**Folding six-arm frame kit for a 16 L crop spraying drone**

**Who it is for**
- Spraying contractors and small drone builders, who order from a dealer's catalogue and fit their own motors, nozzles and battery.
- They drive between fields and refill every few minutes.

**Goals**
- Carry 16 L (16 kg) and spray it in 4 minutes or less, at up to 3.5 bar.
- One person folds it, and changes tank and battery, without tools.
- The full tank stands by itself on level ground. Its filling opening is at least 85 mm wide.
- Damaged arms and legs are replaced in the field without opening the sealed electronics.

**Limits**
- Folded with motors on and propeller blades folded: 1,150 long, 650 wide, 900 mm high.
- Opened: within 2.6 m over the propellers, with at least 40 mm between them.
- Frame, tank, pump and controls: at most 12 kg.

**Must fit**
- Motor units: clamp on a 40 mm round arm end, rotor axis 72 mm beyond it, 96 mm across, 1.1 kg, 762 mm propeller. Each draws up to 55 A; loaded hover takes about 100 A in all.
- Battery: 12 cells, 22 Ah, 44.4 V (50.4 V full), 172 × 116 × 237 mm, 6 kg, AS150U plug.

**Loads and conditions**
- Up to 138 N net lift at each rotor, also with one rotor stopped.
- 3 g when landing full, and when carried folded in a pickup.
- Outdoors, in rain, dust, sun and spray chemicals. Electronics to IP65.

**Business**
- 2,000 a year. Mid-priced: cost matters, but not before reliability.
- The maker has a general workshop with machining, sheet metal, welding, printing and composite work. Regular suppliers cover castings, forgings, plastics, rubber, extrusions, springs and circuit boards.

**Design reasoning**

**What six rotors ask of the frame**

Frame (about 10 kg), liquid (16), battery (6) and motor units (6.6) make about 39 kg at take-off, or 64 N a rotor in hover. The structure is sized for the full 138 N.

Propellers of 762 mm with 40 mm between them need centres at least 802 mm apart. Side arms that put the rotor 616 mm from the arm's root, swept 17° forward and 21° aft, give 808 mm between the two rotors of a side. That is the closest pair, with a gap of 46 mm. The moment at a side arm's seat on the body, 56 mm further in, is 138 N × 0.672 m = 92.7 N m. The shorter nose and tail arms give 138 × 0.478 = 66 N m.

**Folding long arms past each other**

Folding all six arms down is the simplest idea. A side rotor lies 638 mm from its pivot, though, and the pivot would be 517 mm above the ground. To hold a 96 mm motor 25 mm clear, the body would have to rise by 194 mm, which puts the tank's handle at about 1,007 mm against a limit of 900.

So the side arms fold along the body. Front and rear arms then lie over the same line, about 185 mm off centre, so they need two heights: 540 and 601 mm. The 61 mm step leaves 21 mm between the 40 mm tubes. Only the short nose and tail arms hang down, and the nose motor clears the ground by 25 mm. A sprung clip above each leg holds a folded side arm.

**One joint, used six times**

Arms that pull off would leave loose parts and a lead to unplug at every move. A lever clamp needs adjusting as it wears. I choose a hinge with a cradle. The arm swings on an 8 mm stainless pin in a brass bush and lies down in a half-round cradle. A sleeve then slides over cradle and arm, and screws up on a 5 mm pitch. Its cone closes the cradle on the tube, so play is taken up at each locking.

The cradle and its fork are one die casting in A380, the same at all six places: 12,000 a year pay for the die. Its cheeks are milled parallel for the polyurethane washers that brake the hinge. Four M5 screws hold it to the body. As the rotor lifts, the casting tilts about its upper edge, and the most loaded screw takes about 960 N.

The arms are bought carbon tube, 40 × 37 mm. Where a long one leaves the cradle it carries 138 × 0.562 = 78 N m, or 46 MPa. Aluminium of the same section would add about 0.6 kg over six arms.

**A tank that drops through the middle**

A fixed tank fails the quick change. A flat tank on top, 303 × 223 mm, would stand about 237 mm tall for 16 L. With a handle it ends near 885 mm, and nearly all the liquid sits above the arms.

Instead the tank has a belly of 176 × 148 mm that hangs 423 mm down through the frame, and shoulders that rest on eight pads. It is blown in HDPE, with hoop grooves against bulging. Two moulded necks with 99 mm bores are welded on, because a blown thread would be less exact. Two welded feet span 172 × 141 mm, since they must pass the bay, and keep the valve 20 mm off the ground.

Below, a moulded beam on two tube stays carries the coupling. Its tapered horns centre the feet before the valve meets the funnel, and two spring leaves catch the feet.

**A closed box from an open moulding**

A plate frame needs a separate electronics case, which adds mass and carries no load. One moulding in PA6-GF30 carries everything instead, with two open tubs, each 71 mm deep. Hollow rails run past the tank and hold the leads. An open tub twists, so decks of 6061-T6 are bonded on top, 2 mm thick in front and 2.5 mm at the rear. Deck and floor then take a side arm's moment as push and pull: 92.7 N m / 0.071 m = 1.3 kN. Canopy and rear cover are moulded in ASA for sunlight, on foam gaskets.

**Landing gear**

Legs, skids and crossbars are 18 × 1.5 mm 6061-T6 tube, sawn and drilled, in moulded clamps. At 3 g each leg takes 39 × 9.81 × 3 / 4 = 287 N. The foot lies 121 mm outside the crossbar joint, which gives 35 N m. At a drilled section that is about 180 MPa, against a guaranteed yield of 240.

**Power and spray line**

The battery stands upright behind the tank, strapped to a plate on the rear crossbar. Two heavy leads run through the right rail to a distribution board with copper bars under the canopy. Six motors at 55 A make 330 A, but the battery socket is rated for 150 A. The flight controller's limits on climb and tilt are therefore set to hold the total under 150 A, with short peaks only. Each arm's lead plugs in at its root and passes the hinge with slack that slides back into the tube as the arm opens.

Pump, flow meter, drain tap, couplings, arming switch, flight controller, receivers, connectors and fasteners are bought. The pump delivers 5 L/min through 12 × 8 mm hose, and hangs on a bent bracket from the front crossbar.

**Assembly and repair**

Inserts, arming switch, nut plates and root sockets go into the open tub first, then landing gear, dock and board. The harness is laid in the open rails before the front deck closes them. Arms come next, then covers, and the tank last. An arm with its casting comes off by four screws and one plug. Leg brackets hang on studs with nuts outside. Neither job opens the body.

**Check against the brief**

- 16 L: met; 16.8 L to the lips of the necks.
- Spraying time: 16 / 5 = 3.2 minutes at the pump's rated flow; to be tested at 3.5 bar with the buyer's nozzles.
- Folding and changes by one person without tools: no tools are needed, but the end arms miss a catch that holds them up as they are unlocked. A full tank of about 17.5 kg has to be drained first, and a spare goes in empty; whether one person can lift a drained one out against its catches is to be tested.
- Full tank standing on level ground: met, though it tips at an estimated 9°.
- Filling opening: met, 99 mm against 85.
- Field repair: met for arms and legs; an arm's four screws need fresh sealant.
- Folded size: met with motors, about 1,025 × 581 × 813 mm against 1,150 × 650 × 900. How the folded blades lie past the arms is to be tested with the buyer's propellers.
- Opened size and propeller gap: size met, about 2,480 mm of 2,600 from corner to corner, where it is largest. The gap is drawn at 46 mm for 40, but an error of 0.3° at both seats would use that up, so their tolerance has to be set.
- Mass: met on paper. The budget is 9.7 kg and the pieces may add up to 10.7 kg, of 12 allowed; to be weighed.
- Motor and battery fit: met for the motors, with 40 mm tube ends and 60 A connectors for 55 A. The well is 175 × 118.5 mm, but the strap on both sides leaves 175 − 172 − 2 = 1 mm across. The tolerances of pack and moulding have to be added up, and the well widened if they need more.
- 138 N a rotor, one stopped: to be tested. Two decks of 2 mm in 5052-H32 would carry an estimated 139 MPa in front and 175 at the rear, against a yield of 190: only 1.37 and 1.09 in hand. In 6061-T6, guaranteed to 240 MPa, and with 2.5 mm at the rear, 240 / 139 = 1.73 and 240 / (175 × 2 / 2.5) = 1.71 clear the usual 1.5.
- 3 g: missed. The leg tubes have 240 / 180 = 1.33 in hand on an even landing and would yield on one skid alone, so they need a larger diameter and a thicker wall. In a pickup a 3 g jolt along the body swings a hanging end arm with 3 × 4.8 = 14.4 N m against its brake's 3, so its catch must hold it folded too. Moulded clamps and arm clips are to be tested.
- IP65: to be tested.
- Sun and spray chemicals: not shown; covers, hoses and seals have to be weathered and soaked in common sprays.
- Price at 2,000 a year: not costed; suppliers' quotes are needed before release.

Three points remain. The tank must rise 580 mm to come clear, so a full one is lifted with its handle near 1.4 m. So it is filled in its dock, and emptied there into a can by the pump in about 3.2 minutes, and only 1.5 kg is lifted. Whether changing drained tanks is enough must still be asked of the buyer; if not, the belly has to be shorter. The suction line lies too low for a can, so a three-way tap sits behind the pump. With its lever up it feeds the nozzles; with the lever forward, a length of 12 mm hose from the kit leads from its front port into the can. Left forward, it would pour the load out in flight, so the lever is checked before take-off. A check can be forgotten, so the port also needs a self-closing coupling, which isn't in the model yet. The hinge brake gives an estimated 3 N m, while a motor on an end arm pulls with 1.1 × 9.81 × 0.444 = 4.8 N m, so that arm must be held by hand as it is unlocked. A spring catch in both end joints must hold it up until one hand frees it and the other lets it down. That need is missed: the catch has to find room in the fork beside washers and lead, and to hold at least 4.8 N m open and 14.4 N m folded, and the arm's own weight, alone once the brake is worn. Its place, spring and release have still to be worked out. And there is no main fuse or stop button: the motors are disarmed by radio, and the battery plug is pulled. A fuse that blew in flight would stop all six rotors, so such aircraft fly without one; but a latching push switch in the floor under the nose, which a hand reaches from below the propellers, keeps the motors from starting on the ground. The flight controller reads it only while they stand, so it has no say in the air. It must be closed for a start, so a broken wire keeps them still. It also stays closed after a landing, so it is pressed open before tank or battery is touched.

The arm catches, the drain port's coupling and the larger leg tubes are not in the model that follows, and its release waits for them.

design.py (build123d, millimetres) builds the pieces and their assembly, and ends with product, the parts list, where each made piece names the folder of its shop programs. Part 1 of 4:

FILE: design.py
"""Folding six-arm frame of a 16 L crop spraying drone, as the kit stands folded: x to the right, y to the nose.

Each arm lies in the cradle of a stub, and a sleeve screws over the cradle and over a thread shell on the arm.
The side arms fold along the body at two heights; the nose and tail arms fold down. Motor units, propellers,
nozzles and battery are the buyer's: the tubes, leads, plugs and well are ready for them.
"""

from functools import cache
from math import copysign, cos, radians, sin, tan

from build123d import *


DRAFT, SHUT_OFF = 0.5, 3  # least draft of the mouldings, and where a mould's halves close on each other
M3_CLEAR, M4_CLEAR, M5_CLEAR, DRILL_POINT = 3.4, 4.5, 5.5, 118
INSERT_D, INSERT_L, INSERT_HOLE_L = 4, 4, 5.5  # seat of an M3 heat-set insert

# Arms. A stub and its arm share coordinates while the arm is open: x outward from the stub's root, y to the fold side.
ARM_D, ARM_BORE = 40, 37  # seat of the 40 mm motor clamp
LONG_TUBE, SHORT_TUBE, TUBE_START = 554, 360, -10
LOW_Z, HIGH_Z = 540, 601  # axes of the three front and the three rear arms; a motor 96 across on the hanging nose arm stays 25 off the ground
ROTOR_BEYOND, ROTOR_THRUST = 72, 138  # from a tube's end to its rotor, for a diagonal of about 1720; newtons, less the motor unit's own load
FRONT_ROOT, FRONT_SWEEP, FRONT_FOLD = (176.5, 212), 17, 106.4
REAR_ROOT, REAR_SWEEP, REAR_FOLD = (175, -195), 21, 111
NOSE_ROOT, TAIL_ROOT, END_FOLD = 332, -302.5, 90
PIVOT, PIN_D, PIN_PLAY = (-22, 23), 8, 0.05
BUSH_D, BUSH_PRESS, BUSH_CHAMFER, LUG_HALF, EYE_R = 10, 0.04, 0.4, 22.7, 7.5
BUSH_HALF = LUG_HALF + 1.9  # the bush's ends carry the thrust washers, and limit their squeeze
WASHER_D, WASHER_BORE, WASHER_T = 16, 9.7, 2.5  # polyurethane, stretched over the bush and squeezed to 2.1 between lug and cheek: the pair brakes the fold with about 3 N m
FACED_HALF, FACED_BACK, FACED_FLOOR, FACED_R = LUG_HALF + 2.1, -37, 13, 6  # the cheeks are milled parallel where the washers run
LEAD_IN, LEAD_IN_ANGLE = (28.5, 24.3), 22  # the fork's mouth flares from there to 51.8, and takes the washers' free 50.4
STOP_PIN, STOP_PIN_D, BEAK = (-39, 19), 8, (4, 19)  # the lug's beak meets the pin, and ends the fold of the nose and tail arms
BARREL_D, TROUGH_D, CRADLE_L, CRADLE_LIP, NOSE_D, NOSE_L = 46, 40.2, 54, 4.5, 42.6, 12
ROOT_D, ROOT_L = 50.5, 8  # the cradle thickens into the stub's block
PITCH, CREST_D, CREST_W, FLANK = 5, 49.2, 1.2, 30
THREAD_PHASE = 14.5  # where a crest crosses the fold side
CRADLE_TURNS, SHELL_TURNS = range(4), range(-2, 4)
STUB_BASE, STUB_HALF, STUB_BACK, STUB_WALL = 56, 30.5, -25.5, 6
FORK_HALF, FORK_FLOOR, FORK_DRAFT, CAST_DRAFT = 23.2, -20.5, 1.5, 1
CHEEK = [(-STUB_BASE, STUB_BACK), (0, STUB_BACK), (0, CRADLE_LIP), (-11, 32.5), (-33, 32.5), (-STUB_BASE, 19)]
STUB_BOLTS = [(y, side * z) for y, z in ((-8, 11.5), (9, 16.5)) for side in (1, -1)]
STUB_PEGS, STUB_PEG, STUB_PEG_HOLE = [(-2, 24), (-2, -24)], (4, 3), 4.2  # set the stub's roll on its seat
LEAD_Y, LEAD_HOLE, ROOT_HOLE, FLOOR_HOLE = 5, 21, 18, 13  # an XT60 plug passes the root socket's hole, an XT30 the floor's
ROOT_FLANGE, ROOT_THREAD, ROOT_NOSE, ROOT_BACK, ROOT_PLUG = (20, 1.5), (16, 1), 7, -8, (19, 11, 17)  # the connector at each arm's root, from the stub's seat
MAIN_LEAD, ARM_LEAD, PUMP_LEAD, METER_LEAD, LEAD_GRIP = 8.5, 8, 5, 3, 0.4
BACKING, BACKING_T, BACKING_HOLE = (41, 56), 5, 20  # sits round the root socket, carries a stub's nuts and takes their pull to floor and deck
CLINCH = {3: (4.2, 6.3, 1.5), 4: (5.4, 7.9, 2), 5: (6.4, 8.7, 2)}  # self-clinching nuts: hole, body and height
SINK_D = 11.2  # countersink of ISO 10642 M5
PIN_FACE = STUB_HALF - PIVOT[1] * tan(radians(CAST_DRAFT))
PIN_L, PIN_CROWN, PIN_SINK_D, PIN_TAP_L, PIN_DRILL_L = 57.6, 0.3, 6.4, 12, 15
PIN_KEY, PIN_KEY_L = 4, 3  # socket for a 4 mm hexagon key
SPIGOT_D, SPIGOT_END, SPIGOT_WALL, LUG_BACK = 36.8, 40, 2.5, -15
SHELL_START, SHELL_END, SHELL_EDGE = TUBE_START + 0.3, 36, 4.8
PEGS, PEG_D, PEG_HOLE, PEG_TIP = (7, 27), 4.3, 4.5, 16
SLEEVE_D, SLEEVE_L, SLEEVE_GRIP_L, SLEEVE_END_D, FLUTES = 55, 60, 42, 47, 40
SLEEVE_BORE, COLLAR_BORE, GROOVE_D, GROOVE_W = 46.5, 40.3, 49.7, 1.7
RELIEF_D, RELIEF = 49.9, (27, 33)
RING_CORD, RING_GROOVE_D, RING_GROOVE = 1.5, 42.4, (56, 58)  # seat of an O-ring 40 x 1.5
SLEEVE_HOME, SLEEVE_TURNS, TAKE_UP = 11, 12, 5  # the cones meet at home; a further turn has room to close them by 0.7 a side, of which the tube's play takes 0.25
SLEEVE_PARKED = SLEEVE_HOME + SLEEVE_TURNS * PITCH
BUNG_L, BUNG_FLOOR, BUNG_RIM, BUNG_PRESS = 22, 5, 1.2, 1.4
CUP_L, CUP_ROOM, CHIMNEY_L, DRAIN_D, DRAIN_Y = 8, (13, 8.3, 13), 14, 4, 11  # the socket's solder cups, their room, the chimney round it, and the drains
XT60, XT30 = (15.8, 8.2, 16), (10.2, 5.2, 10)  # bodies of the XT60 and XT30 connectors
XT60_PINS, XT30_PINS = (7.2, 3.5, 4.2), (5, 2, 1.6)  # pitch, contact and solder tail

# Body frame: a low tub with the two rails, and a high tub round the battery well. Outlines are right halves.
WALL, FLANGE_T = 3.5, 4.4
LOW_FLOOR, LOW_DECK, HIGH_FLOOR, HIGH_DECK = LOW_Z - 34, LOW_Z + 37, HIGH_Z - 34, HIGH_Z + 37
RAIL_IN, RAIL_OUT, RAIL_END, BAY_FRONT = 90, 120, -152, 94
WELL_HALF, WELL_FRONT, WELL_BACK, GUIDE_FRONT = 87.5, -64.5, -183, -66  # 175 x 118.5, for an upright 12S 22 Ah pack of 172 x 116 x 237 and its strap
LIMB_OUT, LIMB_FRONT, LIMB_LEAN = 123.5, -88, 3
SEAT, SEAT_NOTCH = (-26.5, 31), 32.5  # across a stub's seat
CANOPY_RIM = [(0, 320), (89, 293), (134, 185), (130, BAY_FRONT)]
FRONT_EAR = [(113.5, 234), (162, 240), (169.5, 236), (184.5, 185), (132, 144.5)]
WING = [(124, -127), (187, -172), (167.5, -220.5), (124, -219)]
TAIL_RIM = [(63, -249), (57, -272), (2, -285.5)]
CANOPY_SCREWS = [((50, 298.5), 73), ((116, 214), 23), ((125, 111), 0)]  # place, and the way to the nearest edge
COVER_NOTCHES = [((92, -108), 180), ((43.5, -270), -76)]
COVER_POCKETS, COVER_WELLS = [((66.5, -191), 90), ((159, -161), 55)], [((136.5, -208), -90)]
COVER_SCREWS = COVER_NOTCHES + COVER_POCKETS + COVER_WELLS
ANTENNA_HOLE, ANTENNA_HOLE_D, ANTENNA_SCREWS = (-35, 2), 10, [(-36.5, -13.5), (-33.5, 17.5)]  # pilot hole and screws of an RTK antenna's mast
DECK_T, REAR_DECK_T, DECK_HOLE, DECK_SCREWS = 2, 2.5, 4, [(96.5, 80), (96.5, -75)]
BAY_CORNER, DECK_COVE, BAY_WINDOW_R, WINDOW_R = 8, 4, 25, 4  # radii of the decks' loaded inside corners and of their windows
BAY_WINDOW, SOCKET_WINDOW = [(60, 112), (104, 130), (104, 185), (50, 256)], [(24, -238), (38, -220), (17.3, -211), (17.3, -188)]
LIMB_WINDOW = [(93.5, -186), (106, -186), (117, -150), (116, -94.5), (100, -94.5), (100, -116), (93.5, -122)]
DECK_END, GUIDE_SCREW, GUIDE_PEG_X, GUIDE_PEG_D = -84.6, (105.5, -63), 7.5, 3
GUIDE_HALF, GUIDE_H, GUIDE_WALL, GUIDE_FOOT = 18, HIGH_Z - LOW_Z, 2.5, (14, -59.5, 3)
DIVIDER_T, DIVIDER_Z, DIVIDER_EAR = 2, (-65, 60), (94, 16)  # heights from the front deck
FLOOR_GROMMETS, BREATHER = [(-82, 170), (82, 170), (-104, 60)], (-65, 120)  # for the leads of pump, flow meter and compass
ANTENNA_ENTRY = (82, 200)  # a blind grommet in the floor behind each ear takes an antenna's lead with its SMA plug
ARMING, ARMING_HOLE, ARMING_L, ARMING_THREAD = (-16, 248), 12.3, 20, (12, 1)  # the arming switch, in the floor under the nose
CLIP_FRONT_Y, CLIP_REAR_Y, CLIP_W, CLIP_BASE = 109, -107, 14, (13, 34, 36)
CLIP_REACH, CLIP_RISE, CLIP_BORE, CLIP_CATCH, CLIP_JAW, CLIP_WALL, CLIP_SCREW_Y = 65.5, HIGH_Z - LOW_Z, 40.2, 3.5, 4.2, 3.6, 12
CLIP_PLATE, CLIP_PLATE_T = (37, 13), 1.5  # holds a clip's nuts inside the frame

# Covers, from their rims up
SKIN, SKIRT, SKIRT_DRAFT = 2.2, 8, 2
GASKET_T, GASKET_GAP, GASKET_W = 2, 1.35, 5
POCKET_D, COLLAR_D, COVER_HOLE = 7, 6.4, 4  # the holes allow for the mouldings' shrinkage
CANOPY_PEAK = (75, 153, 115)
COVER_TOP, COVER_HUMP, COVER_DECK, COVER_LEDGE, LAMP_FLOOR = 24, 32, 10, 26, 16
SOCKET_Y, SOCKET = -197, (33, 17, 30)  # body of the AS150U socket
INLET_FLANGE, INLET_SCREW_X = (58, 2.5), 24  # its flange, on the rear deck
HOLDER, HOLDER_SKIRT, HOLDER_GROOVE = (45, 26, 7), (37, 21), (37, 20, 2)
LENS, LENS_T, LAMP_WINDOW = [(21.5, -258), (25, -276), (0, -282.5)], 2, (30, 9)
LAMP_Y, LAMP_BOARD, LAMP_CORNER, LAMP_SCREW_X, LAMP_BOSS_H, GH_PITCH = -265, (44, 14), 2, 17, 4, 1.25

# Landing gear
GEAR_D, GEAR_WALL, GEAR_FIT, GEAR_CORE, FITTING_D, PAD_HALF = 18, 1.5, 18.2, 17, 24, 12.1  # a bore that grips is cored small, and drilled to the tube's size
SKID_X, SKID_L, FOAM_D, FOAM_L, FOAM_GRIP = 272, 596, 37, 150, 1.6
SKID_Z, FOAM_END = FOAM_D / 2, 300
LEG_Y, LEG_LEAN, BAR_Z = 117.5, 18.3, 385  # lean and height
LEG_TOP = (LOW_FLOOR - SKID_Z) / cos(radians(LEG_LEAN))  # along the leg, from the skid's axis
LEG_BAR = (BAR_Z - SKID_Z) / cos(radians(LEG_LEAN))
LEG_START, LEG_L, TEE_W, TEE_H = 11, 492, 33, 42
TEE_SCREW, BAR_TEE_SCREW, SOCKET_SCREW = 28, 27, -42
TEE_GAP, SLIT, BAR_SLIT, SOCKET_SLIT = 1, 2.5, 10, -21  # between a skid tee's halves; the slits that the cross screws draw shut, and where they end
BAR_TEE, BAR_TEE_REACH, BAR_SEAT, BAR_SCREW, BAR_PAD = (-17, 36), 51, 17, 42, 13
BAR_X = SKID_X - LEG_BAR * sin(radians(LEG_LEAN))
LEG_TOP_X = SKID_X - LEG_TOP * sin(radians(LEG_LEAN))
SOCKET_L, SOCKET_FLANGE_T, SOCKET_BOLT = 52, 4, (-2, 20)
SOCKET_SEAT, LEG_FLANGE, STAY_FLANGE = LEG_START + LEG_L - LEG_TOP, (-18, 13), (-13, 13)
STUD_PLATE, STUD_PLATE_T, STUD_PAD, STUD_D, STUD_L = (13.5, 55), 2.5, 1, 5, 20  # bonded on a pad in the rail, so that a socket is changed from outside
PLATE_W, PLATE_T, PLATE_END, SLOT, SLOT_PITCH = 60, 3, 8, (28, 8), (51, 20)
BELT, BELT_X, BELT_SLOT, BELT_ROLL = (20, 1), 91, (4, 24), 22  # the battery's strap, its slots under the rear cover's limbs, and its rolled ends

# Tank, from the underside of its shoulders up
PAD_T = 5
TANK_Z, TANK_PADS = LOW_DECK + DECK_T + PAD_T, [(103, y) for y in (64.5, 42.5, -1.5, -23.5)]
TANK_WALL, TANK_BLEND, TANK_FILLET, COLLAR_FILLET, HANDLE_FILLET, TANK_PARTING, BLOW_DRAFT = 2.5, 7, 3, 2, 6, 20.5, 1
TANK_HALF, TANK_REAR, TANK_RIDGE, SHOULDER, SHOULDER_SLOPE = 151.5, -58.5, 165, (67, 154), 22  # heights
WELL_TANK, SUMP, SUMP_SLOPE, SUMP_DRAFT = (88, -57, 91), -423, 10, 4  # the part that hangs through the frame
HOOPS, HOOP_PITCH, HOOP_TOP, HOOP, HOOP_R = 7, 58, -22, (7, 6), 3  # grooves that keep the full belly flat; their depth and floor
NECK_X, NECK_LEAN, NECK_D, NECK_H, NECK_COLLAR, MOUTH_D = 116, 34, 110, 33, (124, 2.5), 100
NECK_FLANGE, NECK_SPIGOT, NECK_HOLE = (113, 5), (103, -0.5), 103.4  # diameter and height on the neck's axis; the hole in the tank's collar
NECK_Z = 152  # 16.8 L to the necks' lips: the rated 16 L stand 18 below them
HANDLE_SPAN, HANDLE, HANDLE_R, HANDLE_BEND, HEIGHT = 111, (14, 24), 6, 16, 813  # an opening of 97 x 50 for a gloved hand
OUTLET_D, OUTLET_L = 46, 24
CAP_PITCH, RIDGE, RIDGE_W, RIDGE_TURNS = 5, 2, 1, 2  # the thread of all three necks
CAP_PLAY, CAP_GROOVE_W, CAP_RELIEF = 0.4, 1.2, (10.5, 4.5)  # a side, so that the threads lap 1.6; the relief's ends, from a cap's ceiling
RIDGE_START, CAP_MOUTH = 3, 1.5  # a neck's thread begins so far inside its cap; the lead-in
CAP_D, CAP_H, CAP_TOP, CAP_LOBES, VENT_HOLE = 118, 31, 3.5, 6, 10
CAP_TURNS = (0, 180)  # both caps come home with a spoke forward
SEAL_T, SEAL_SQUEEZED, SEAL_GRIP = 3, 2, 0.4
CAP_Z = NECK_H + SEAL_SQUEEZED + CAP_TOP - CAP_H
STRAP_W, STRAP_T, STRAP_REACH, STRAP_EYE, STRAP_RING = 15, 1.5, 81, (31, 12), (119, 108)  # the ring is stretched over the neck's thread
VENT_HEAD_D, VENT_SEAT = 27, STRAP_T + 0.3
STRAP_R = (CAP_Z + CAP_H - NECK_FLANGE[1] - STRAP_T) / 2
OUTLET_CAP_D, OUTLET_CAP_H, OUTLET_BOSS, VALVE_THREAD = 51.5, 26, 7, (20, 1.5)
OUTLET_CAP_Z = OUTLET_L + SEAL_SQUEEZED + CAP_TOP - OUTLET_CAP_H
FOOT_X, FOOT_H, FOOT_HALF, FOOT_WALL, FOOT_RIB_Y = (50, 86), 85, (54, 70.5), 2.5, 20  # from the sump down; half lengths at the top and the sole, as wide as the bay lets through
FOOT_NOTCH, FOOT_BLEND = (60, 17), 3  # in the sole, for a horn of the dock: its end and half width
FOOT_WINDOW, FOOT_SILL = (32, 16), 30  # takes the nose of a catch; its lower edge, from the sole
BAY_PAD, BAY_PAD_SPREAD, BAY_PAD_Z = (4, 20, 40), 42, (-45, 44)  # foam that takes up the tank's play, two on each side of the bay; heights on the frame and on the divider
TANK_SEAT, TANK_LIFT = TANK_Z - 0.75, 580  # the drafted shoulders settle on their pads; lifted so far, the feet are clear of the divider

# Dock under the tank
VALVE_HEX, VALVE_STEM, VALVE_RING = 6, (14, 22), (24, 1.2)  # the last: groove of an O-ring 20 x 1.5
DOCK_MOUTH = TANK_SEAT + SUMP - OUTLET_CAP_Z - OUTLET_CAP_H - OUTLET_BOSS - VALVE_HEX - 3
COUPLING_H, ELBOW_DROP, ELBOW_REACH, COUPLING_SCREW_X, FUNNEL_D = 43, 30, 30, 19, 28
DOCK_Z = DOCK_MOUTH - COUPLING_H  # top of the dock beam
BEAM_END, BEAM_HALF, BEAM_DEPTH, BEAM_WALL, BEAM_RIBS = 97.7, 17, 12, 3, (28, 50)
HORN_X, HORN_HALF, HORN_H, HORN_LEAD = FOOT_NOTCH[0] + 1, FOOT_NOTCH[1] - 1, (38, 70), 11  # a horn tapers between these heights, by so much
STAY_X, STAY_L, STAY_BOSS = 107, 430, 30
CATCH_W, CATCH_T, CATCH_R, CATCH_BOLT_X, CATCH_X, CATCH_NOSE, CATCH_PRESS = 28, 0.8, 3.2, 37, 47.6, 8, 0.3
CATCH_FREE = 3  # a free leaf leans outward by this angle
COMPASS, COMPASS_SADDLE, COMPASS_Z, TIE, TIE_Z = (19, 30, 40), 5, 210, (3.6, 1), (300, 400)  # on the left stay, far from the battery's current

# Spray set under the canopy
BRACKET_T, BRACKET_R, BRACKET_HALF, BRACKET_Y = 2.5, 2.5, 56, 140
PUMP_Z, PUMP_SCREWS, PUMP_BORES = 320, [(x, z) for x in (-45, 5) for z in (-30, 30)], (10.5, 6.5)
LINE_X, LINE_Y, METER_Z, METER_SCREWS, TEE_Z = 38, BRACKET_Y + BRACKET_T + 26, 225, (-18, 18), 464
TAP_Z, TAP_REACH, TAP_SCREWS = 398, 28, [(-11, -14), (11, -14)]  # the drain tap, between pump and tee
HOSE_D, HOSE_BORE, HOSE_GRIP, HOSE_BEND = 12, 8, 14, 40
PORT_REACH, PUMP_MOTOR_L, PUMP_GLAND = 38, 100, (-90, 30)  # the gland's place along the motor, and its height

# Electrics under the canopy
BOARD, BOARD_T, BOARD_Y, BOARD_BOSS_H, BOARD_CORNER = (104, 120), 2, 175, 8, 6
BOARD_SCREWS = [(x, y) for x in (-28, 28) for y in (-34, 34)]
MOTOR_SOCKETS = [(side * 43, y) for y in (30, -2, -34) for side in (1, -1)]
SUPPLY_SOCKETS, MAIN_PADS, COMMAND_HEADER = [(12, 48), (-12, 48)], [(13, -48.5), (-13, -48.5)], (0, 33)
TERMINAL, TERMINAL_HOLE, LUG_T, LUG_L, LUG_TURNS = (14, 8), 9, 2.5, 30, (-15, -35)  # M6 terminals of the battery leads, and their cable lugs
GUARD_WALL, GUARD_H, GUARD_REACH, GUARD_PLAY = 2, 19, 28, 0.2  # the guard round both lugs, from the bus bars up
BUS_BAR, BUS_BAR_T, BUS_BAR_Y = (18, 52), 1.5, 17  # its middle lies so far ahead of its terminal
THROTTLE_X, THROTTLE_Y, PUMP_HEADER, HEADER_H = 31, (17, -2, -21), (0, 14), 4
BOARD_Z = LOW_FLOOR + WALL + BOARD_BOSS_H
SPACER_L, CONTROLLER_PLATE, CONTROLLER_PLATE_T = 30, (66, 82), 2
CONTROLLER, MODULE, MODULE_AT = (46, 73, 18.5), (44, 30, 13), (55, 253)
MAST_L, GNSS, GNSS_Y, LAMP_BOARD_T = 80, (54, 15), 188, 1.6  # the receiver stands high under the canopy, where it sees the sky


def slope(angle):
    return tan(radians(angle))


def whole(half):
    """A right half's outline, and its mirror image."""
    return [*half, *[(-x, y) for x, y in reversed(half) if x]]


def pair(points):
    return [(side * x, y) for x, y in points for side in (1, -1)]


def oblong(x0, x1, y0, y1):
    return [(x0, y0), (x1, y0), (x1, y1), (x0, y1)]


def inset(outline, by):
    """The outline with every side moved inward."""
    corners = [Vector(*p) for p in outline]
    sense = 1 if sum(a.cross(b).Z for a, b in zip(corners, corners[1:] + corners[:1])) > 0 else -1
    moved = []
    for before, here, after in zip(corners[-1:] + corners, corners, corners[1:] + corners[:1]):
        m, n = (Vector(0, 0, sense).cross(side).normalized() for side in (here - before, after - here))
        moved.append(here + (m + n) * (by / (1 + m.dot(n))))
    return [(p.X, p.Y) for p in moved]


def spanned(near, far):
    """The solid between two outlines of as many corners."""
    sides = [[near[k - 1], near[k], far[k], far[k - 1]] for k in range(len(near))]
    return Solid(Shell([Face(Wire.make_polygon(corners)) for corners in (near, far, *sides)])).fix()


def prism(outline, z0, z1, draft=0, on=Plane.XY):
    """An outline drawn at z0 and carried to z1, narrowing by the draft."""
    far = inset(outline, abs(z1 - z0) * slope(draft))
    return spanned([on.from_local_coords((*p, z0)) for p in outline], [on.from_local_coords((*p, z1)) for p in far])


def turned(profile, on=Plane.XY):
    """A profile of (radius, height) revolved about the plane's normal."""
    with BuildPart() as body:
        with BuildSketch(Plane(on.origin, on.x_dir, -on.y_dir)):
            Polygon(*profile, align=None)
        revolve(axis=Axis(on.origin, on.z_dir))
    return body.solid()


def post(d, z0, z1, draft=0, at=(0, 0), on=Plane.XY):
    """A round post or hole of diameter d at z0, narrowing to z1 by the draft."""
    centred = Plane(on.from_local_coords((*at, 0)), on.x_dir, on.z_dir)
    return turned([(0, z0), (d / 2, z0), (d / 2 - abs(z1 - z0) * slope(draft), z1), (0, z1)], centred)


def countersunk(d, sink, z0, z1, at=(0, 0), on=Plane.XY):
    """A hole from z0 to z1 with a 90 degree countersink at z0."""
    way = 1 if z1 > z0 else -1
    centred = Plane(on.from_local_coords((*at, 0)), on.x_dir, on.z_dir)
    return turned([(0, z0 - way / 2), (sink / 2 + 0.5, z0 - way / 2), (d / 2, z0 + way * (sink - d) / 2), (d / 2, z1), (0, z1)], centred)


def rounded_prism(size, r, z0, z1, draft=0, at=(0, 0), on=Plane.XY):
    """A rectangle with round corners, drawn at z0 and carried to z1."""
    less = abs(z1 - z0) * slope(draft)
    with BuildPart() as block:
        for z, cut in ((z0, 0), (z1, less)):
            with BuildSketch(on.offset(z)), Locations(at):
                RectangleRounded(size[0] - 2 * cut, size[1] - 2 * cut, r - cut)
        loft(ruled=True)
    return block.part


def facet(a, b, c, outward=(0, 0, 1)):
    """The plane through three points, facing outward."""
    normal = (Vector(b) - Vector(a)).cross(Vector(c) - Vector(a)).normalized()
    return Plane(a, z_dir=normal if normal.dot(Vector(outward)) > 0 else -normal)


def skirt(a, b, lean=SKIRT_DRAFT, z=0):
    """The wall that rises from side a-b of a clockwise outline, leaning inward."""
    out = Vector(0, 0, 1).cross(Vector(*b) - Vector(*a)).normalized()
    return Plane((*a, z), z_dir=out + Vector(0, 0, slope(lean)))


def both_sides(*planes):
    return [Plane((side * p.origin.X, p.origin.Y, p.origin.Z), z_dir=(side * p.z_dir.X, p.z_dir.Y, p.z_dir.Z)) for p in planes for side in (1, -1)]


def crowned(origin, normal, draft):
    """A face along y as two planes, drafted both ways from a parting through its origin."""
    return [Plane(origin, z_dir=Vector(normal).normalized() + Vector(0, way * slope(draft), 0)) for way in (1, -1)]


def faceted(planes, sunk=0, blend=0):
    """The convex body behind the planes, each sunk by a depth, with blended edges."""
    with BuildPart() as block:
        Box(1200, 1200, 1600)
        for plane in planes:
            split(bisect_by=plane.offset(-sunk - blend), keep=Keep.BOTTOM)
        if blend:
            offset(amount=blend, kind=Kind.ARC)
    return block.part


def thread_turn(tip_r, tip_w, root_r, start, degrees, crest_at, pitch=PITCH, relief=0):
    """Part of a turn of a right-hand trapezoidal thread about z; at 0 degrees its middle lies at crest_at."""
    root_w = tip_w + 2 * abs(tip_r - root_r) * slope(FLANK)
    section = Face(Wire.make_polygon([(root_r, 0, -root_w / 2), (tip_r + relief, 0, -tip_w / 2), (tip_r, 0, tip_w / 2), (root_r, 0, root_w / 2)]))
    helix = Edge.make_helix(pitch, pitch * degrees / 360, tip_r)
    return Pos(0, 0, crest_at + pitch * start / 360) * Rot(0, 0, start) * Solid.sweep(section, helix, is_frenet=True)


def side_stub(root, sweep, z, side):
    """Where a side stub sits: a front one sweeps forward and folds aft, a rear one the other way."""
    ahead = 1 if root[1] > 0 else -1
    outward = Vector(side * cos(radians(sweep)), ahead * sin(radians(sweep)), 0)
    return Plane((side * root[0], root[1], z), outward, (0, 0, -side * ahead))


def plan(stub, x, y):
    point = stub.from_local_coords((x, y, 0))
    return point.X, point.Y


def seat_plane(stub):
    """A stub's seat on the frame, level and facing outward."""
    return Plane(stub.from_local_coords((-STUB_BASE, 0, 0)), Vector(0, 0, 1).cross(stub.x_dir), stub.x_dir)


def deck_over(stub):
    return LOW_DECK if stub.origin.Z < HIGH_Z - 1 else HIGH_DECK


STUBS = {
    "front right": side_stub(FRONT_ROOT, FRONT_SWEEP, LOW_Z, 1),
    "front left": side_stub(FRONT_ROOT, FRONT_SWEEP, LOW_Z, -1),
    "rear right": side_stub(REAR_ROOT, REAR_SWEEP, HIGH_Z, 1),
    "rear left": side_stub(REAR_ROOT, REAR_SWEEP, HIGH_Z, -1),
    "nose": Plane((0, NOSE_ROOT, LOW_Z), (0, 1, 0), (-1, 0, 0)),
    "tail": Plane((0, TAIL_ROOT, HIGH_Z), (0, -1, 0), (1, 0, 0)),
}
SIDE_ARMS, END_ARMS = list(STUBS)[:4], list(STUBS)[4:]
FOLDS = dict(zip(STUBS, (FRONT_FOLD, FRONT_FOLD, REAR_FOLD, REAR_FOLD, END_FOLD, END_FOLD)))
ALONG_Y = Plane((0, 0, 0), (0, 0, 1), (0, 1, 0))  # sketches in z and x
NECKS = [Plane((side * NECK_X, TANK_PARTING, NECK_Z), (side * cos(radians(NECK_LEAN)), 0, -sin(radians(NECK_LEAN))), (side * sin(radians(NECK_LEAN)), 0, cos(radians(NECK_LEAN)))) for side in (1, -1)]
OUTLET = Plane((0, TANK_PARTING, SUMP), (1, 0, 0), (0, 0, -1))
LIMB_END = Plane((0, LIMB_FRONT, HIGH_DECK), z_dir=(0, 1, slope(LIMB_LEAN)))


# ---------------------------------------------------------------- folding joints


def flange_face(y):
    """The drafted inner face of a stub's flange, at y."""
    return STUB_WALL - STUB_BASE - (y - FORK_FLOOR) * slope(FORK_DRAFT)


def fork_room():
    """The fork between the cheeks, and the trough in which the tube lies."""
    lip_half = FORK_HALF + (CRADLE_LIP - FORK_FLOOR) * slope(FORK_DRAFT)
    r, flare = TROUGH_D / 2, TROUGH_D / 2 + 40 * slope(FORK_DRAFT)
    with BuildPart() as room:
        add(prism(oblong(-FORK_HALF, FORK_HALF, STUB_WALL - STUB_BASE, -STUB_WALL), FORK_FLOOR, 40, -FORK_DRAFT, ALONG_Y))
        fillet(room.edges().filter_by(lambda edge: edge.center().Y < 40), 0.8)
        add(prism(oblong(-lip_half, lip_half, -2 * STUB_WALL, 1), CRADLE_LIP, 40, -FORK_DRAFT, ALONG_Y))
        add(prism(oblong(-LEAD_IN[1], LEAD_IN[1], 2 * STUB_WALL - STUB_BASE, -STUB_WALL), LEAD_IN[0], 36, -LEAD_IN_ANGLE, ALONG_Y))
        with BuildSketch(Plane.YZ.offset(-2 * STUB_WALL)):
            with BuildLine():
                ThreePointArc((0, r), (-r, 0), (0, -r))
                Polyline((0, -r), (40, -flare), (40, flare), (0, r))
            make_face()
        extrude(amount=CRADLE_L + 2 * STUB_WALL + 1)
    return room.part


def lead_hole():
    return post(LEAD_HOLE, -STUB_BASE, 2 * STUB_WALL - STUB_BASE, 2, (LEAD_Y, 0), Plane.YZ)


@cache
def stub_casting():
    with BuildPart() as base:
        with BuildSketch() as cheek:
            Polygon(*CHEEK, align=None)
            fillet(cheek.vertices().sort_by(Axis.Y)[-2:], 8)
        extrude(amount=STUB_HALF, both=True)
        for origin, normal in (((0, 0, STUB_HALF), (0, 0, 1)), ((0, 0, -STUB_HALF), (0, 0, -1)), ((0, 0, 0), (1, 0, 0))):
            for plane in crowned(origin, normal, CAST_DRAFT):
                split(bisect_by=plane, keep=Keep.BOTTOM)
        fillet(base.faces().sort_by(Axis.Y)[0].edges().filter_by(Axis.X), 4)
        for z in (-10, 10):  # grooves along the back
            add(prism(oblong(z - 3.5, z + 3.5, STUB_WALL - STUB_BASE, -3), STUB_BACK - 0.5, STUB_BACK + 2, 25, ALONG_Y), mode=Mode.SUBTRACT)
    with BuildPart() as stub:
        add(turned([(0, -2), (ROOT_D / 2, -2), (ROOT_D / 2, 1), (BARREL_D / 2, ROOT_L), (BARREL_D / 2, CRADLE_L - NOSE_L), (NOSE_D / 2, CRADLE_L), (0, CRADLE_L)], Plane.YZ))
        for turn in CRADLE_TURNS:
            add(Plane.YZ * thread_turn(CREST_D / 2, CREST_W, BARREL_D / 2 - 0.4, 70, 220, THREAD_PHASE + turn * PITCH))
        split(bisect_by=ALONG_Y.offset(CRADLE_LIP), keep=Keep.BOTTOM)
        add(base.part)
        add(fork_room(), mode=Mode.SUBTRACT)
        add(lead_hole(), mode=Mode.SUBTRACT)
        add([post(STUB_PEG[0], -STUB_BASE, -STUB_BASE - STUB_PEG[1], 3, at, Plane.YZ) for at in STUB_PEGS])
    return stub.part


def make_stub():
    with BuildPart() as stub:
        add(stub_casting())
        add(rounded_prism((2 * FACED_HALF, -2 * FACED_BACK), FACED_R, FACED_FLOOR, 40, on=ALONG_Y), mode=Mode.SUBTRACT)
        for side in (1, -1):
            add(countersunk(PIN_D, SINK_D, side * PIN_FACE, 0, PIVOT), mode=Mode.SUBTRACT)
        add(post(STOP_PIN_D, -STUB_HALF - 1, STUB_HALF + 1, at=STOP_PIN), mode=Mode.SUBTRACT)
        for y, z in STUB_BOLTS:
            add(countersunk(M5_CLEAR, SINK_D, flange_face(y), -STUB_BASE - 1, (y, z), Plane.YZ), mode=Mode.SUBTRACT)
    return stub.part


def lug_bore():
    return post(SPIGOT_D - 2 * SPIGOT_WALL, SPIGOT_END, LUG_BACK - 10, CAST_DRAFT, on=Plane.YZ)


@cache
def lug_casting():
    x, y = PIVOT
    with BuildPart() as lug:
        add(post(ARM_D, LUG_BACK, TUBE_START, on=Plane.YZ))
        for face, way in ((LUG_BACK, -1), (TUBE_START, 1)):  # the collar, drafted from the parting
            for side in (1, -1):
                split(bisect_by=Plane((face, 0, 0), z_dir=(way, 0, side * slope(CAST_DRAFT))), keep=Keep.BOTTOM)
        add(turned([(0, TUBE_START - 1), (SPIGOT_D / 2, TUBE_START - 1), (SPIGOT_D / 2, SPIGOT_END - 1), (SPIGOT_D / 2 - 1, SPIGOT_END), (0, SPIGOT_END)], Plane.YZ))
        for side in (1, -1):  # the eye, and the web that ties it to the collar and ends in the beak
            add(post(2 * EYE_R, 0, side * LUG_HALF, CAST_DRAFT, PIVOT))
            add(prism([(x, y + BEAK[1]), (x + BEAK[0], y + BEAK[1]), (TUBE_START - 0.5, y + 1), (TUBE_START - 0.5, 9), (LUG_BACK + 0.5, 9), (x, y - EYE_R + 1.5)], 0, side * (LUG_HALF - 5), CAST_DRAFT))
        for side in (1, -1):
            add(post(BUSH_D - 0.8, side * LUG_HALF, 0, CAST_DRAFT, PIVOT), mode=Mode.SUBTRACT)
        add(lug_bore(), mode=Mode.SUBTRACT)
    return lug.part


def make_root_lug():
    with BuildPart() as lug:
        add(lug_casting())
        add(countersunk(BUSH_D, BUSH_D + 0.8, LUG_HALF, -LUG_HALF, PIVOT), mode=Mode.SUBTRACT)
        for x in PEGS:
            add(post(PEG_HOLE, ARM_D / 2, 10, at=(0, x), on=ALONG_Y), mode=Mode.SUBTRACT)
    return lug.part


def make_thread_shell():
    with BuildPart() as shell:
        add(post(BARREL_D, SHELL_START, SHELL_END, on=Plane.YZ))
        for turn in SHELL_TURNS:
            add(Plane.YZ * thread_turn(CREST_D / 2, CREST_W, BARREL_D / 2 - 0.4, -85, 170, THREAD_PHASE + turn * PITCH))
        split(bisect_by=ALONG_Y.offset(SHELL_EDGE), keep=Keep.TOP)
        add(post(TROUGH_D, TUBE_START, SHELL_END + 1, on=Plane.YZ), mode=Mode.SUBTRACT)
        for x in PEGS:  # they pin the tube to the lug, and set the thread in step with the stub's
            add(post(PEG_D, ARM_D / 2 + 1, PEG_TIP, 1, (0, x), ALONG_Y))
    return shell.part


def make_arm_tube(length):
    with BuildPart() as tube:
        with BuildSketch(Plane.YZ.offset(TUBE_START)):
            Circle(ARM_D / 2)
            Circle(ARM_BORE / 2, mode=Mode.SUBTRACT)
        extrude(amount=length)
        for x in PEGS:
            add(post(PEG_HOLE, ARM_D, 10, at=(0, x), on=ALONG_Y), mode=Mode.SUBTRACT)
    return tube.part


def make_long_tube():
    return make_arm_tube(LONG_TUBE)


def make_short_tube():
    return make_arm_tube(SHORT_TUBE)


SLEEVE_SEAT, SLEEVE_PHASE, CONE = CRADLE_L - SLEEVE_HOME, THREAD_PHASE - SLEEVE_PARKED % PITCH, (BARREL_D - NOSE_D) / NOSE_L
SLEEVE_INSIDE = [(RELIEF_D / 2, 0), (SLEEVE_BORE / 2, 1.7), (SLEEVE_BORE / 2, SLEEVE_SEAT - (SLEEVE_BORE - NOSE_D) / CONE), ((NOSE_D - CONE * TAKE_UP) / 2, SLEEVE_SEAT + TAKE_UP),
                 (COLLAR_BORE / 2, SLEEVE_SEAT + TAKE_UP + 0.5), (COLLAR_BORE / 2, SLEEVE_L)]


@cache
def sleeve_outside():
    r, rim = SLEEVE_D / 2, 3
    with BuildPart() as sleeve:
        add(turned([(0, 0), (r + 0.5, 0), (r + 0.45, rim), (r, rim), (r - SLEEVE_GRIP_L * slope(DRAFT), SLEEVE_GRIP_L), (SLEEVE_END_D / 2, SLEEVE_L), (0, SLEEVE_L)]))
        flute = prism([(r - 0.55, -0.4), (r + 0.3, -1.2), (r + 0.3, 1.2), (r - 0.55, 0.4)], rim + 1, SLEEVE_L - 8, -DRAFT)
        with PolarLocations(0, FLUTES):
            add(flute, mode=Mode.SUBTRACT)
    return sleeve.part


def make_lock_sleeve():
    with BuildPart() as sleeve:
        add(sleeve_outside())
        add(turned([(0, 0), *SLEEVE_INSIDE, (0, SLEEVE_L)]), mode=Mode.SUBTRACT)
        add(post(RELIEF_D, *RELIEF), mode=Mode.SUBTRACT)
        add(post(RING_GROOVE_D, *RING_GROOVE), mode=Mode.SUBTRACT)
        for turn in range(-3, 3):
            add(thread_turn(GROOVE_D / 2, GROOVE_W, SLEEVE_BORE / 2 - 0.4, 0, 360, SLEEVE_PHASE + turn * PITCH), mode=Mode.SUBTRACT)
    return sleeve.part


def pin_profile(shank):
    r, head = shank / 2, SINK_D / 2
    return [(0, PIN_CROWN), (head, PIN_CROWN), (head, 0), (r, r - head), (r, r - 3.65 - PIN_L), (3.65, -PIN_L), (0, -PIN_L)]


def make_pivot_pin():
    """Barrel pin with a countersunk socket head, tapped M5 at its foot; z = 0 is the rim of its cone."""
    with BuildPart() as pin:
        add(turned(pin_profile(PIN_D - PIN_PLAY)))
        add(countersunk(5, PIN_SINK_D, -PIN_L, PIN_TAP_L - PIN_L), mode=Mode.SUBTRACT)
        add(turned([(0, -PIN_L), (2.1, -PIN_L), (2.1, PIN_DRILL_L - PIN_L), (0, PIN_DRILL_L + 1.26 - PIN_L)]), mode=Mode.SUBTRACT)
        add(hexagon(PIN_KEY, PIN_CROWN, PIN_CROWN - PIN_KEY_L), mode=Mode.SUBTRACT)
    return pin.part


def make_pivot_bush():
    with BuildPart() as bush:
        Cylinder((BUSH_D + BUSH_PRESS) / 2, 2 * BUSH_HALF)
        chamfer(bush.edges().filter_by(GeomType.CIRCLE).sort_by(Axis.Z)[-1], BUSH_CHAMFER)
        add(countersunk(PIN_D, PIN_D + 0.6, BUSH_HALF, -BUSH_HALF), mode=Mode.SUBTRACT)
    return bush.part


def make_arm_bung():
    """Holds the socket of the arm's lead; its rim bears on the tube's end. Water in a hanging arm leaves by the drains, below the chimney that grips the lead."""
    r, rim, top = (ARM_BORE + BUNG_PRESS) / 2, ARM_D / 2 - 0.2, BUNG_L + BUNG_RIM
    with BuildPart() as bung:
        add(turned([(0, 0), (r - 1.2, 0), (r, 1.5), (r, BUNG_L), (rim, BUNG_L), (rim, top), (r - 3, top), (r - 3.5, BUNG_FLOOR), (0, BUNG_FLOOR)]))
        add(rounded_prism((XT60[0] + 5, XT60[1] + 5), 3, 2, BUNG_FLOOR + 9, 1))
        add(rounded_prism((CUP_ROOM[0] + 5.5, CUP_ROOM[1] + 5.5), 3, 1, -CHIMNEY_L, 1))
        add(prism(oblong(-XT60[0] / 2 - 0.05, XT60[0] / 2 + 0.05, -XT60[1] / 2 - 0.05, XT60[1] / 2 + 0.05), BUNG_FLOOR, BUNG_FLOOR + 9), mode=Mode.SUBTRACT)
        add(rounded_prism(CUP_ROOM[:2], 2, BUNG_FLOOR, BUNG_FLOOR - CUP_ROOM[2]), mode=Mode.SUBTRACT)
        Hole((ARM_LEAD - LEAD_GRIP) / 2)
        with GridLocations(0, 2 * DRAIN_Y, 1, 2):
            Hole(DRAIN_D / 2)
    return bung.part


def clip_holes():
    """The screws' holes, and the pocket that cores out the boss between them."""
    return [*[post(M4_CLEAR + 0.2, 0, CLIP_BASE[0], DRAFT, (y, 0), Plane.YZ) for y in (-CLIP_SCREW_Y, CLIP_SCREW_Y)], prism(oblong(-7, 7, -1.8, 1.8), 0, CLIP_BASE[0] - 2.5, 1, Plane.YZ)]


def make_arm_clip():
    """A folded arm slides over the shelf, and the jaw springs shut behind it; x = 0 is the seat on the frame's wall, and it is moulded along y."""
    deep, wide, high = CLIP_BASE
    r, out, lip = CLIP_BORE / 2, CLIP_BORE / 2 + CLIP_JAW, ARM_D / 2 - CLIP_CATCH
    throat = (r**2 - lip**2) ** 0.5
    mouth = [(throat, 2 * out), (throat, 0), (1, 0), (1, -2 * out), (2 * out, -2 * out), (2 * out, 2 * out)]
    shelf = [(-2, 0.6 - r), (-2, 0.4 - out), (6, 0.4 - out), (15, -out - 1.8), (16, 0.8 - out), (7, -r), (0, -r)]
    lead_in = [(throat - 1, lip - 0.3), (r - 1, lip + 3.5), (r - 2, lip + 6.5), (throat - 2, lip + 2.8)]
    stem = [(0.2, 0.2 - high / 2), (deep - 0.2, 0.2 - high / 2), (CLIP_REACH - 12, CLIP_RISE - 17.5), (CLIP_REACH - 21.3, CLIP_RISE + 1), (deep - 0.2, high / 2 - 0.2), (0.2, high / 2 - 0.2)]
    channel = [(-1, -high / 2), (deep, -high / 2), (deep, CLIP_WALL - high / 2), (4, CLIP_WALL - high / 2), (4, high / 2 - CLIP_WALL), (deep, high / 2 - CLIP_WALL), (deep, high / 2), (-1, high / 2)]
    with BuildPart() as clip:
        for side in (1, -1):
            add(prism(stem, 0, side * (CLIP_W / 2 - 0.2), 1, Plane.XZ))
            add(prism(inset(stem, CLIP_WALL), side * CLIP_W / 2, side * 1.5, 1, Plane.XZ), mode=Mode.SUBTRACT)
            add(prism(channel, 0, side * wide / 2, DRAFT, Plane.XZ))
            add(prism(oblong(1, deep, -4.3, 4.3), 0, side * (CLIP_SCREW_Y + 4.3), DRAFT, Plane.XZ))  # boss of a screw
        for side in (1, -1):
            end = side * CLIP_W / 2
            add(post(2 * out, 0, end, 1, (CLIP_REACH, CLIP_RISE), Plane.XZ))
            for outline, draft, mode in ((mouth, -1, Mode.SUBTRACT), (lead_in, 1, Mode.ADD), (shelf, 1, Mode.ADD)):
                add(prism([(CLIP_REACH + x, CLIP_RISE + z) for x, z in outline], 0, end, draft, Plane.XZ), mode=mode)
            add(post(CLIP_BORE, 0, end, -1, (CLIP_REACH, CLIP_RISE), Plane.XZ), mode=Mode.SUBTRACT)
        split(bisect_by=Plane.YZ, keep=Keep.TOP)  # the seat is flat: a slide forms it
        add(clip_holes(), mode=Mode.SUBTRACT)
    return clip.part


# ---------------------------------------------------------------- body frame and covers


def notch(at, wall, across, half=4.5):
    """Corners of a niche in a wall that runs along y (across: along x), which leaves a screw's insert outside the tub."""
    x, y = at
    if across:
        return [(x - half, wall), (x - half, y - half), (x + half, y - half), (x + half, wall)]
    return [(wall, y - half), (x + half, y - half), (x + half, y + half), (wall, y + half)]


def seat_line(name):
    return [plan(STUBS[name], -STUB_BASE, y) for y in (SEAT[0] - 3.5, SEAT[1] + 2)]


NOSE_SEAT, TAIL_SEAT, COLLAR_FRONT = NOSE_ROOT - STUB_BASE, TAIL_ROOT + STUB_BASE, -80
LOW_TUB = whole([(SEAT_NOTCH, NOSE_SEAT), (SEAT_NOTCH, 296), (80, 282), *seat_line("front right"), (RAIL_OUT, 150), (RAIL_OUT, RAIL_END), (RAIL_IN, RAIL_END),
                 *notch(COVER_NOTCHES[0][0], RAIL_IN, False, 5.3), *notch(DECK_SCREWS[1], RAIL_IN, False), *notch(DECK_SCREWS[0], RAIL_IN, False), (RAIL_IN, BAY_FRONT)])
HIGH_TUB = whole([*notch(COVER_POCKETS[0][0], WELL_BACK, True), (WELL_HALF, WELL_BACK), *notch(COVER_NOTCHES[0][0], WELL_HALF, False), (WELL_HALF, COLLAR_FRONT), (LIMB_OUT, COLLAR_FRONT),
                  (LIMB_OUT, -130), *reversed(seat_line("rear right")), (105, -217.5), (58, -239), (53, -262), (SEAT_NOTCH, -263.5), (SEAT_NOTCH, TAIL_SEAT)])
LOW_FLANGE = whole([*CANOPY_RIM[:2], *FRONT_EAR, CANOPY_RIM[3]])
COVER_RIM = whole([(WELL_HALF, WELL_BACK), (WELL_HALF, LIMB_FRONT), (WING[0][0], LIMB_FRONT), *WING, *TAIL_RIM])
EAR_WALLS = [((100, 232.3), FRONT_EAR[1], LOW_DECK), ((152, 159.9), (118, 133.7), LOW_DECK), ((155, -220.1), (102.5, -218.3), HIGH_DECK)]
CLIP_DROOP = CLIP_REACH * slope(DRAFT)  # the clips stand on drafted walls
CLIP_SEATS = [Rot(0, 0, turn) * Pos(x - (deck - z - CLIP_DROOP) * slope(DRAFT), way * y, z + CLIP_DROOP) * Rot(0, DRAFT, 0) * Rot(flip, 0, 0)
              for x, y, z, deck, flip in ((RAIL_OUT, CLIP_FRONT_Y, LOW_Z, LOW_DECK, 0), (LIMB_OUT, CLIP_REAR_Y, HIGH_Z, HIGH_DECK, 180)) for turn, way in ((0, 1), (180, -1))]
SEAT_HOLES = [(ROOT_HOLE, (LEAD_Y, 0)), *[(M5_CLEAR, at) for at in STUB_BOLTS], *[(STUB_PEG_HOLE, at) for at in STUB_PEGS]]
ANTENNA_PLACES = [plan(STUBS[name], *at) for name in ("front right", "front left") for at in ANTENNA_SCREWS]
ANTENNA_HOLES = [plan(STUBS[name], *ANTENNA_HOLE) for name in ("front right", "front left")]
CANOPY_PLACES = pair([at for at, _ in CANOPY_SCREWS])
COVER_PLACES = pair([at for at, _ in COVER_SCREWS])
BOARD_PLACES = [(x, BOARD_Y + y) for x, y in BOARD_SCREWS]
LAMP_PLACES = pair([(LAMP_SCREW_X, LAMP_Y)])
STUD_PLATE_PLACES = pair([(x + SOCKET_BOLT[0], y) for x, y in ((LEG_TOP_X, LEG_Y), (LEG_TOP_X, -LEG_Y), (STAY_X, TANK_PARTING))])
STUD_PLACES = [(x, y + way * SOCKET_BOLT[1]) for x, y in STUD_PLATE_PLACES for way in (1, -1)]

STUD_SEAT, INLET_PLACES = LOW_FLOOR + WALL + STUD_PAD, pair([(INLET_SCREW_X, SOCKET_Y)])
INSERTS = [*[(*at, LOW_DECK) for at in CANOPY_PLACES + pair(DECK_SCREWS) + ANTENNA_PLACES], *[(*at, HIGH_DECK) for at in COVER_PLACES],
           *[(*at, BOARD_Z) for at in BOARD_PLACES], *[(*at, HIGH_DECK + LAMP_BOSS_H) for at in LAMP_PLACES]]


def seat_span(name):
    """A stub's seat on its seat plane: from side to side, and from the floor to the roof."""
    stub = STUBS[name]
    way = round(seat_plane(stub).x_dir.dot(stub.y_dir))
    across = sorted(way * y for y in SEAT) if way else (-SEAT[1] - 0.5, SEAT[1] + 0.5)
    return (*across, LOW_FLOOR - LOW_Z, LOW_DECK - FLANGE_T - LOW_Z)


def slide_way(name):
    outward = STUBS[name].x_dir
    return Vector(round(outward.X), round(outward.Y), 0)


def seat_room(name, reach=90):
    """The room in front of a seat, under a roof that rises outward: a slide forms it."""
    x0, x1, floor, roof = seat_span(name)
    near = [seat_plane(STUBS[name]).from_local_coords(corner) for corner in oblong(x0, x1, floor - 2, roof)]
    return spanned(near, [corner + slide_way(name) * reach + Vector(0, 0, rises * reach * slope(CAST_DRAFT)) for corner, rises in zip(near, (0, 0, 1, 1))])


def seat_holes(name):
    on = Plane(STUBS[name].origin, STUBS[name].y_dir, STUBS[name].x_dir)
    return [post(d, -STUB_BASE, -STUB_BASE - WALL - 0.8, at=at, on=on) for d, at in SEAT_HOLES]


def deck_holes():
    """The seats of the inserts, and the pilot holes of the antennas' masts."""
    return [*[post(INSERT_D, z, z - INSERT_HOLE_L, at=(x, y)) for x, y, z in INSERTS], *[post(ANTENNA_HOLE_D, LOW_DECK, LOW_DECK - FLANGE_T - 1, 1, at) for at in ANTENNA_HOLES]]


def tubs(sunk, blend):
    """The two tubs, or the rooms that lie a depth inside them, with their floors' edges blended."""
    shapes = []
    for outline, deck, floor in ((LOW_TUB, LOW_DECK, LOW_FLOOR), (HIGH_TUB, HIGH_DECK, HIGH_FLOOR)):
        with BuildPart() as tub:
            add(prism(inset(outline, sunk), deck, floor + sunk, DRAFT))
            fillet(tub.edges().group_by(Axis.Z)[0], blend)
        shapes.append(tub.part)
    return shapes


def over_low_deck():
    """All that lies above the low deck and ahead of the limbs' open ends."""
    return faceted([Plane((0, 0, LOW_DECK), z_dir=(0, 0, -1)), Plane(LIMB_END.origin, z_dir=-LIMB_END.z_dir)])


@cache
def frame_moulding():
    floor = LOW_FLOOR + WALL
    with BuildPart() as frame:
        add(tubs(0, 2.5))
        add(prism(LOW_FLANGE, LOW_DECK, LOW_DECK - FLANGE_T, DRAFT))
        add(prism(COVER_RIM, HIGH_DECK, HIGH_DECK - FLANGE_T, DRAFT))
        for side in (1, -1):
            for _, y in DECK_SCREWS:  # bridges over the niches
                add(prism(oblong(side * RAIL_IN, side * (RAIL_IN + 13), y - 6, y + 6), LOW_DECK, LOW_DECK - FLANGE_T, DRAFT))
            for a, b, deck in EAR_WALLS:
                inward = (Vector(*b) - Vector(*a)).cross(Vector(0, 0, 1)).normalized() * 3.2
                strip = [(side * p.X, p.Y) for p in (Vector(*a), Vector(*b), Vector(*b) + inward, Vector(*a) + inward)]
                add(prism(inset(strip, 0.2), deck - 1, deck - 68, DRAFT))
        for name, stub in STUBS.items():  # upright seats for the stubs
            add(prism(oblong(*seat_span(name)), 0, -2, on=seat_plane(stub)))
            add(seat_room(name), mode=Mode.SUBTRACT)
        add(tubs(WALL, 1.5), mode=Mode.SUBTRACT)
        add(over_low_deck(), mode=Mode.SUBTRACT)
        add([hole for name in END_ARMS for hole in seat_holes(name)], mode=Mode.SUBTRACT)
        for x, y in BOARD_PLACES:
            add(post(8.5, floor - 1, BOARD_Z, 1, (x, y)))
        for y in sorted({y for _, y in BOARD_PLACES}):  # floor ribs
            add(prism(oblong(-70, 70, y - 1.2, y + 1.2), floor - 1, floor + 4, 1))
        for x in sorted({x for x, _ in BOARD_PLACES}):
            add(prism(oblong(x - 1.2, x + 1.2, BAY_FRONT + 2, NOSE_SEAT - 14), floor - 1, floor + 4, 1))
        for at in pair([CANOPY_SCREWS[1][0]]):
            add(post(7.5, floor - 1, LOW_DECK, DRAFT / 2, at) & tubs(WALL - 1, 1)[0])
        for x, y in STUD_PLATE_PLACES:
            add(Pos(x, y) * prism(oblong(-8, 8, -STUD_PLATE[1] / 2, STUD_PLATE[1] / 2), STUD_SEAT, floor - 1, -1))
        for at in LAMP_PLACES:
            add(post(7.5, HIGH_DECK - 1, HIGH_DECK + LAMP_BOSS_H, 1, at))
        add(deck_holes(), mode=Mode.SUBTRACT)
        add([post(FLOOR_HOLE, LOW_FLOOR, floor, at=at) for at in [*FLOOR_GROMMETS, *pair([ANTENNA_ENTRY]), BREATHER]], mode=Mode.SUBTRACT)
        add([post(M5_CLEAR, LOW_FLOOR, STUD_SEAT, at=at) for at in STUD_PLACES], mode=Mode.SUBTRACT)
        add(post(ARMING_HOLE, LOW_FLOOR, floor, at=ARMING), mode=Mode.SUBTRACT)
    return frame.part


def make_body_frame():
    with BuildPart() as frame:
        add(frame_moulding())
        add([hole for name in SIDE_ARMS for hole in seat_holes(name)], mode=Mode.SUBTRACT)
        add([seat * post(M4_CLEAR, 1, -WALL - 1, at=(y, 0), on=Plane.YZ) for seat in CLIP_SEATS for y in (-CLIP_SCREW_Y, CLIP_SCREW_Y)], mode=Mode.SUBTRACT)
    return frame.part


def screw_pocket(at, way, sunk, runs_out):
    """The recess of a cover screw, grown by the depth sunk; it may run out toward the edge."""
    r, z = POCKET_D / 2 + sunk, SKIN - sunk if sunk < SKIN else -2
    with BuildPart() as pocket:
        add(post(2 * r, z, 45, -1))
        if runs_out:
            add(prism(oblong(0, 9, -r, r), z, 45, -1))
    return [Pos(side * at[0], at[1]) * Rot(0, 0, way if side > 0 else 180 - way) * pocket.part for side in (1, -1)]


def screw_collars(places):
    """Collars that stand in the gasket and limit its squeeze, and the holes through them."""
    return [post(COLLAR_D, 0.5, -GASKET_GAP, at=at) for at in places], [post(COVER_HOLE, SKIN + 1, -GASKET_GAP, at=at) for at in places]


def canopy_shape(sunk):
    """The canopy's outer body, or the room that lies a depth under its skin."""
    tip, corner, widest, rear = CANOPY_RIM
    planes = both_sides(skirt(tip, corner), skirt(corner, widest), skirt(widest, rear),
                        facet((*tip, SKIRT + 2), (*corner, SKIRT), CANOPY_PEAK),
                        facet((*corner, SKIRT), (*widest, SKIRT), CANOPY_PEAK),
                        facet((*widest, SKIRT), (*rear, SKIRT), CANOPY_PEAK))
    with BuildPart() as shape:
        add(faceted([*planes, skirt(rear, (0, BAY_FRONT)), facet((0, BAY_FRONT, 3), (*rear, 3), CANOPY_PEAK), Plane((0, 0, -20), z_dir=(0, 0, -1))], sunk, 3.5 - sunk))
        split(bisect_by=Plane.XY.offset(-1 if sunk else 0), keep=Keep.TOP)
        for at, way in CANOPY_SCREWS:
            add(screw_pocket(at, way, sunk, True), mode=Mode.SUBTRACT)
    return shape.part


def make_canopy():
    collars, holes = screw_collars(CANOPY_PLACES)
    with BuildPart() as canopy:
        add(canopy_shape(0))
        add(canopy_shape(SKIN), mode=Mode.SUBTRACT)
        add(collars)
        add(holes, mode=Mode.SUBTRACT)
    return canopy.part


def cover_shape(sunk):
    """The rear cover's outer body, or the room that lies a depth under its skin."""
    root, tip, heel, corner = WING
    waist, hip, tail = TAIL_RIM
    below, blend = Plane((0, 0, -20), z_dir=(0, 0, -1)), 0 if sunk else 1.5
    crest = (root[0], -192, 19), (176, -197, 14)
    limbs = [below, Plane.XY.offset(COVER_TOP), Plane((0, LIMB_FRONT, -GASKET_GAP), z_dir=LIMB_END.z_dir), Plane((0, -262, 0), z_dir=(0, -1, 0)),
             *both_sides(skirt(root, corner), skirt(root, corner, 37, SKIRT), skirt(corner, waist), skirt(corner, waist, 33, SKIRT))]
    hump = [below, Plane.XY.offset(COVER_HUMP), Plane((0, WELL_BACK - 10, 0), z_dir=(0, 1, 0)),
            *both_sides(skirt((waist[0] + 1, 0), (waist[0] + 1, -1)), skirt((waist[0], 0), (waist[0], -1), 37, COVER_TOP), skirt(waist, hip), skirt(hip, tail), skirt(hip, tail, 36, SKIRT + 2)), skirt(tail, (0, tail[1]))]
    wing = [below, Plane((106, 0, 0), z_dir=(-1, 0, 0)), Plane((0, root[1] + 4, 0), z_dir=(0, 1, 0)), skirt(root, tip), skirt(tip, heel), skirt(heel, corner),
            facet(*crest, (*root, SKIRT)), facet(*crest, (*corner, SKIRT))]
    well = [Plane((0, WELL_BACK, 0), z_dir=(0, -1, -slope(SKIRT_DRAFT))), *both_sides(skirt((WELL_HALF, 0), (WELL_HALF, -1), -SKIRT_DRAFT))]
    recess_edge = [(WELL_HALF, 0), (WELL_HALF, -187), (36, -213.5), (0, -213.5)]
    flanks = both_sides(*[skirt(a, b, -23, COVER_DECK) for a, b in zip(recess_edge, recess_edge[1:3])])
    recess = [Plane((0, 0, COVER_DECK), z_dir=(0, 0, -1)), skirt(*recess_edge[2:], -4, COVER_DECK), *flanks]
    ledge = [Plane((0, 0, COVER_LEDGE), z_dir=(0, 0, -1)), *flanks]  # steps the recess's rear wall, and is wider at both ends
    ledges = [[*ledge, skirt((1, -216.5), (0, -216.5), -25, COVER_LEDGE)],
              *[[*ledge, skirt((1, -218.5), (0, -218.5), -12, COVER_LEDGE), end] for end in both_sides(skirt((20, -1), (20, 0), -12, COVER_LEDGE))]]
    lamp_notch = [Plane((0, 0, LAMP_FLOOR), z_dir=(0, 0, -1)), skirt((0, -256), (1, -256), -14, LAMP_FLOOR), *both_sides(skirt((22.5, -256), (29, -290), -9, LAMP_FLOOR))]
    with BuildPart() as shape:
        add(faceted(limbs, sunk, blend))
        add(faceted(hump, sunk, blend))
        right_wing = faceted(wing, sunk, blend)
        add([right_wing, right_wing.mirror(Plane.YZ)])
        split(bisect_by=Plane.XY.offset(-1 if sunk else 0), keep=Keep.TOP)
        for hollow in (well, recess, *ledges, lamp_notch):
            add(faceted(hollow, -sunk), mode=Mode.SUBTRACT)
        for screws, runs_out in ((COVER_NOTCHES, True), (COVER_POCKETS, sunk == SKIN), (COVER_WELLS, False)):
            for at, way in screws:
                add(screw_pocket(at, way, sunk, runs_out), mode=Mode.SUBTRACT)
    return shape.part


def make_rear_cover():
    collars, holes = screw_collars(COVER_PLACES)
    with BuildPart() as cover:
        add(cover_shape(0))
        add(cover_shape(SKIN), mode=Mode.SUBTRACT)
        add(collars)
        add(holes, mode=Mode.SUBTRACT)
        add(rounded_prism(HOLDER_SKIRT, 5, COVER_DECK, COVER_DECK - SKIN - 0.2, 1, (0, SOCKET_Y)), mode=Mode.SUBTRACT)
        add(rounded_prism(LAMP_WINDOW, 4, LAMP_FLOOR, LAMP_FLOOR - SKIN - 0.2, 1, (0, LAMP_Y - 2)), mode=Mode.SUBTRACT)
    return cover.part
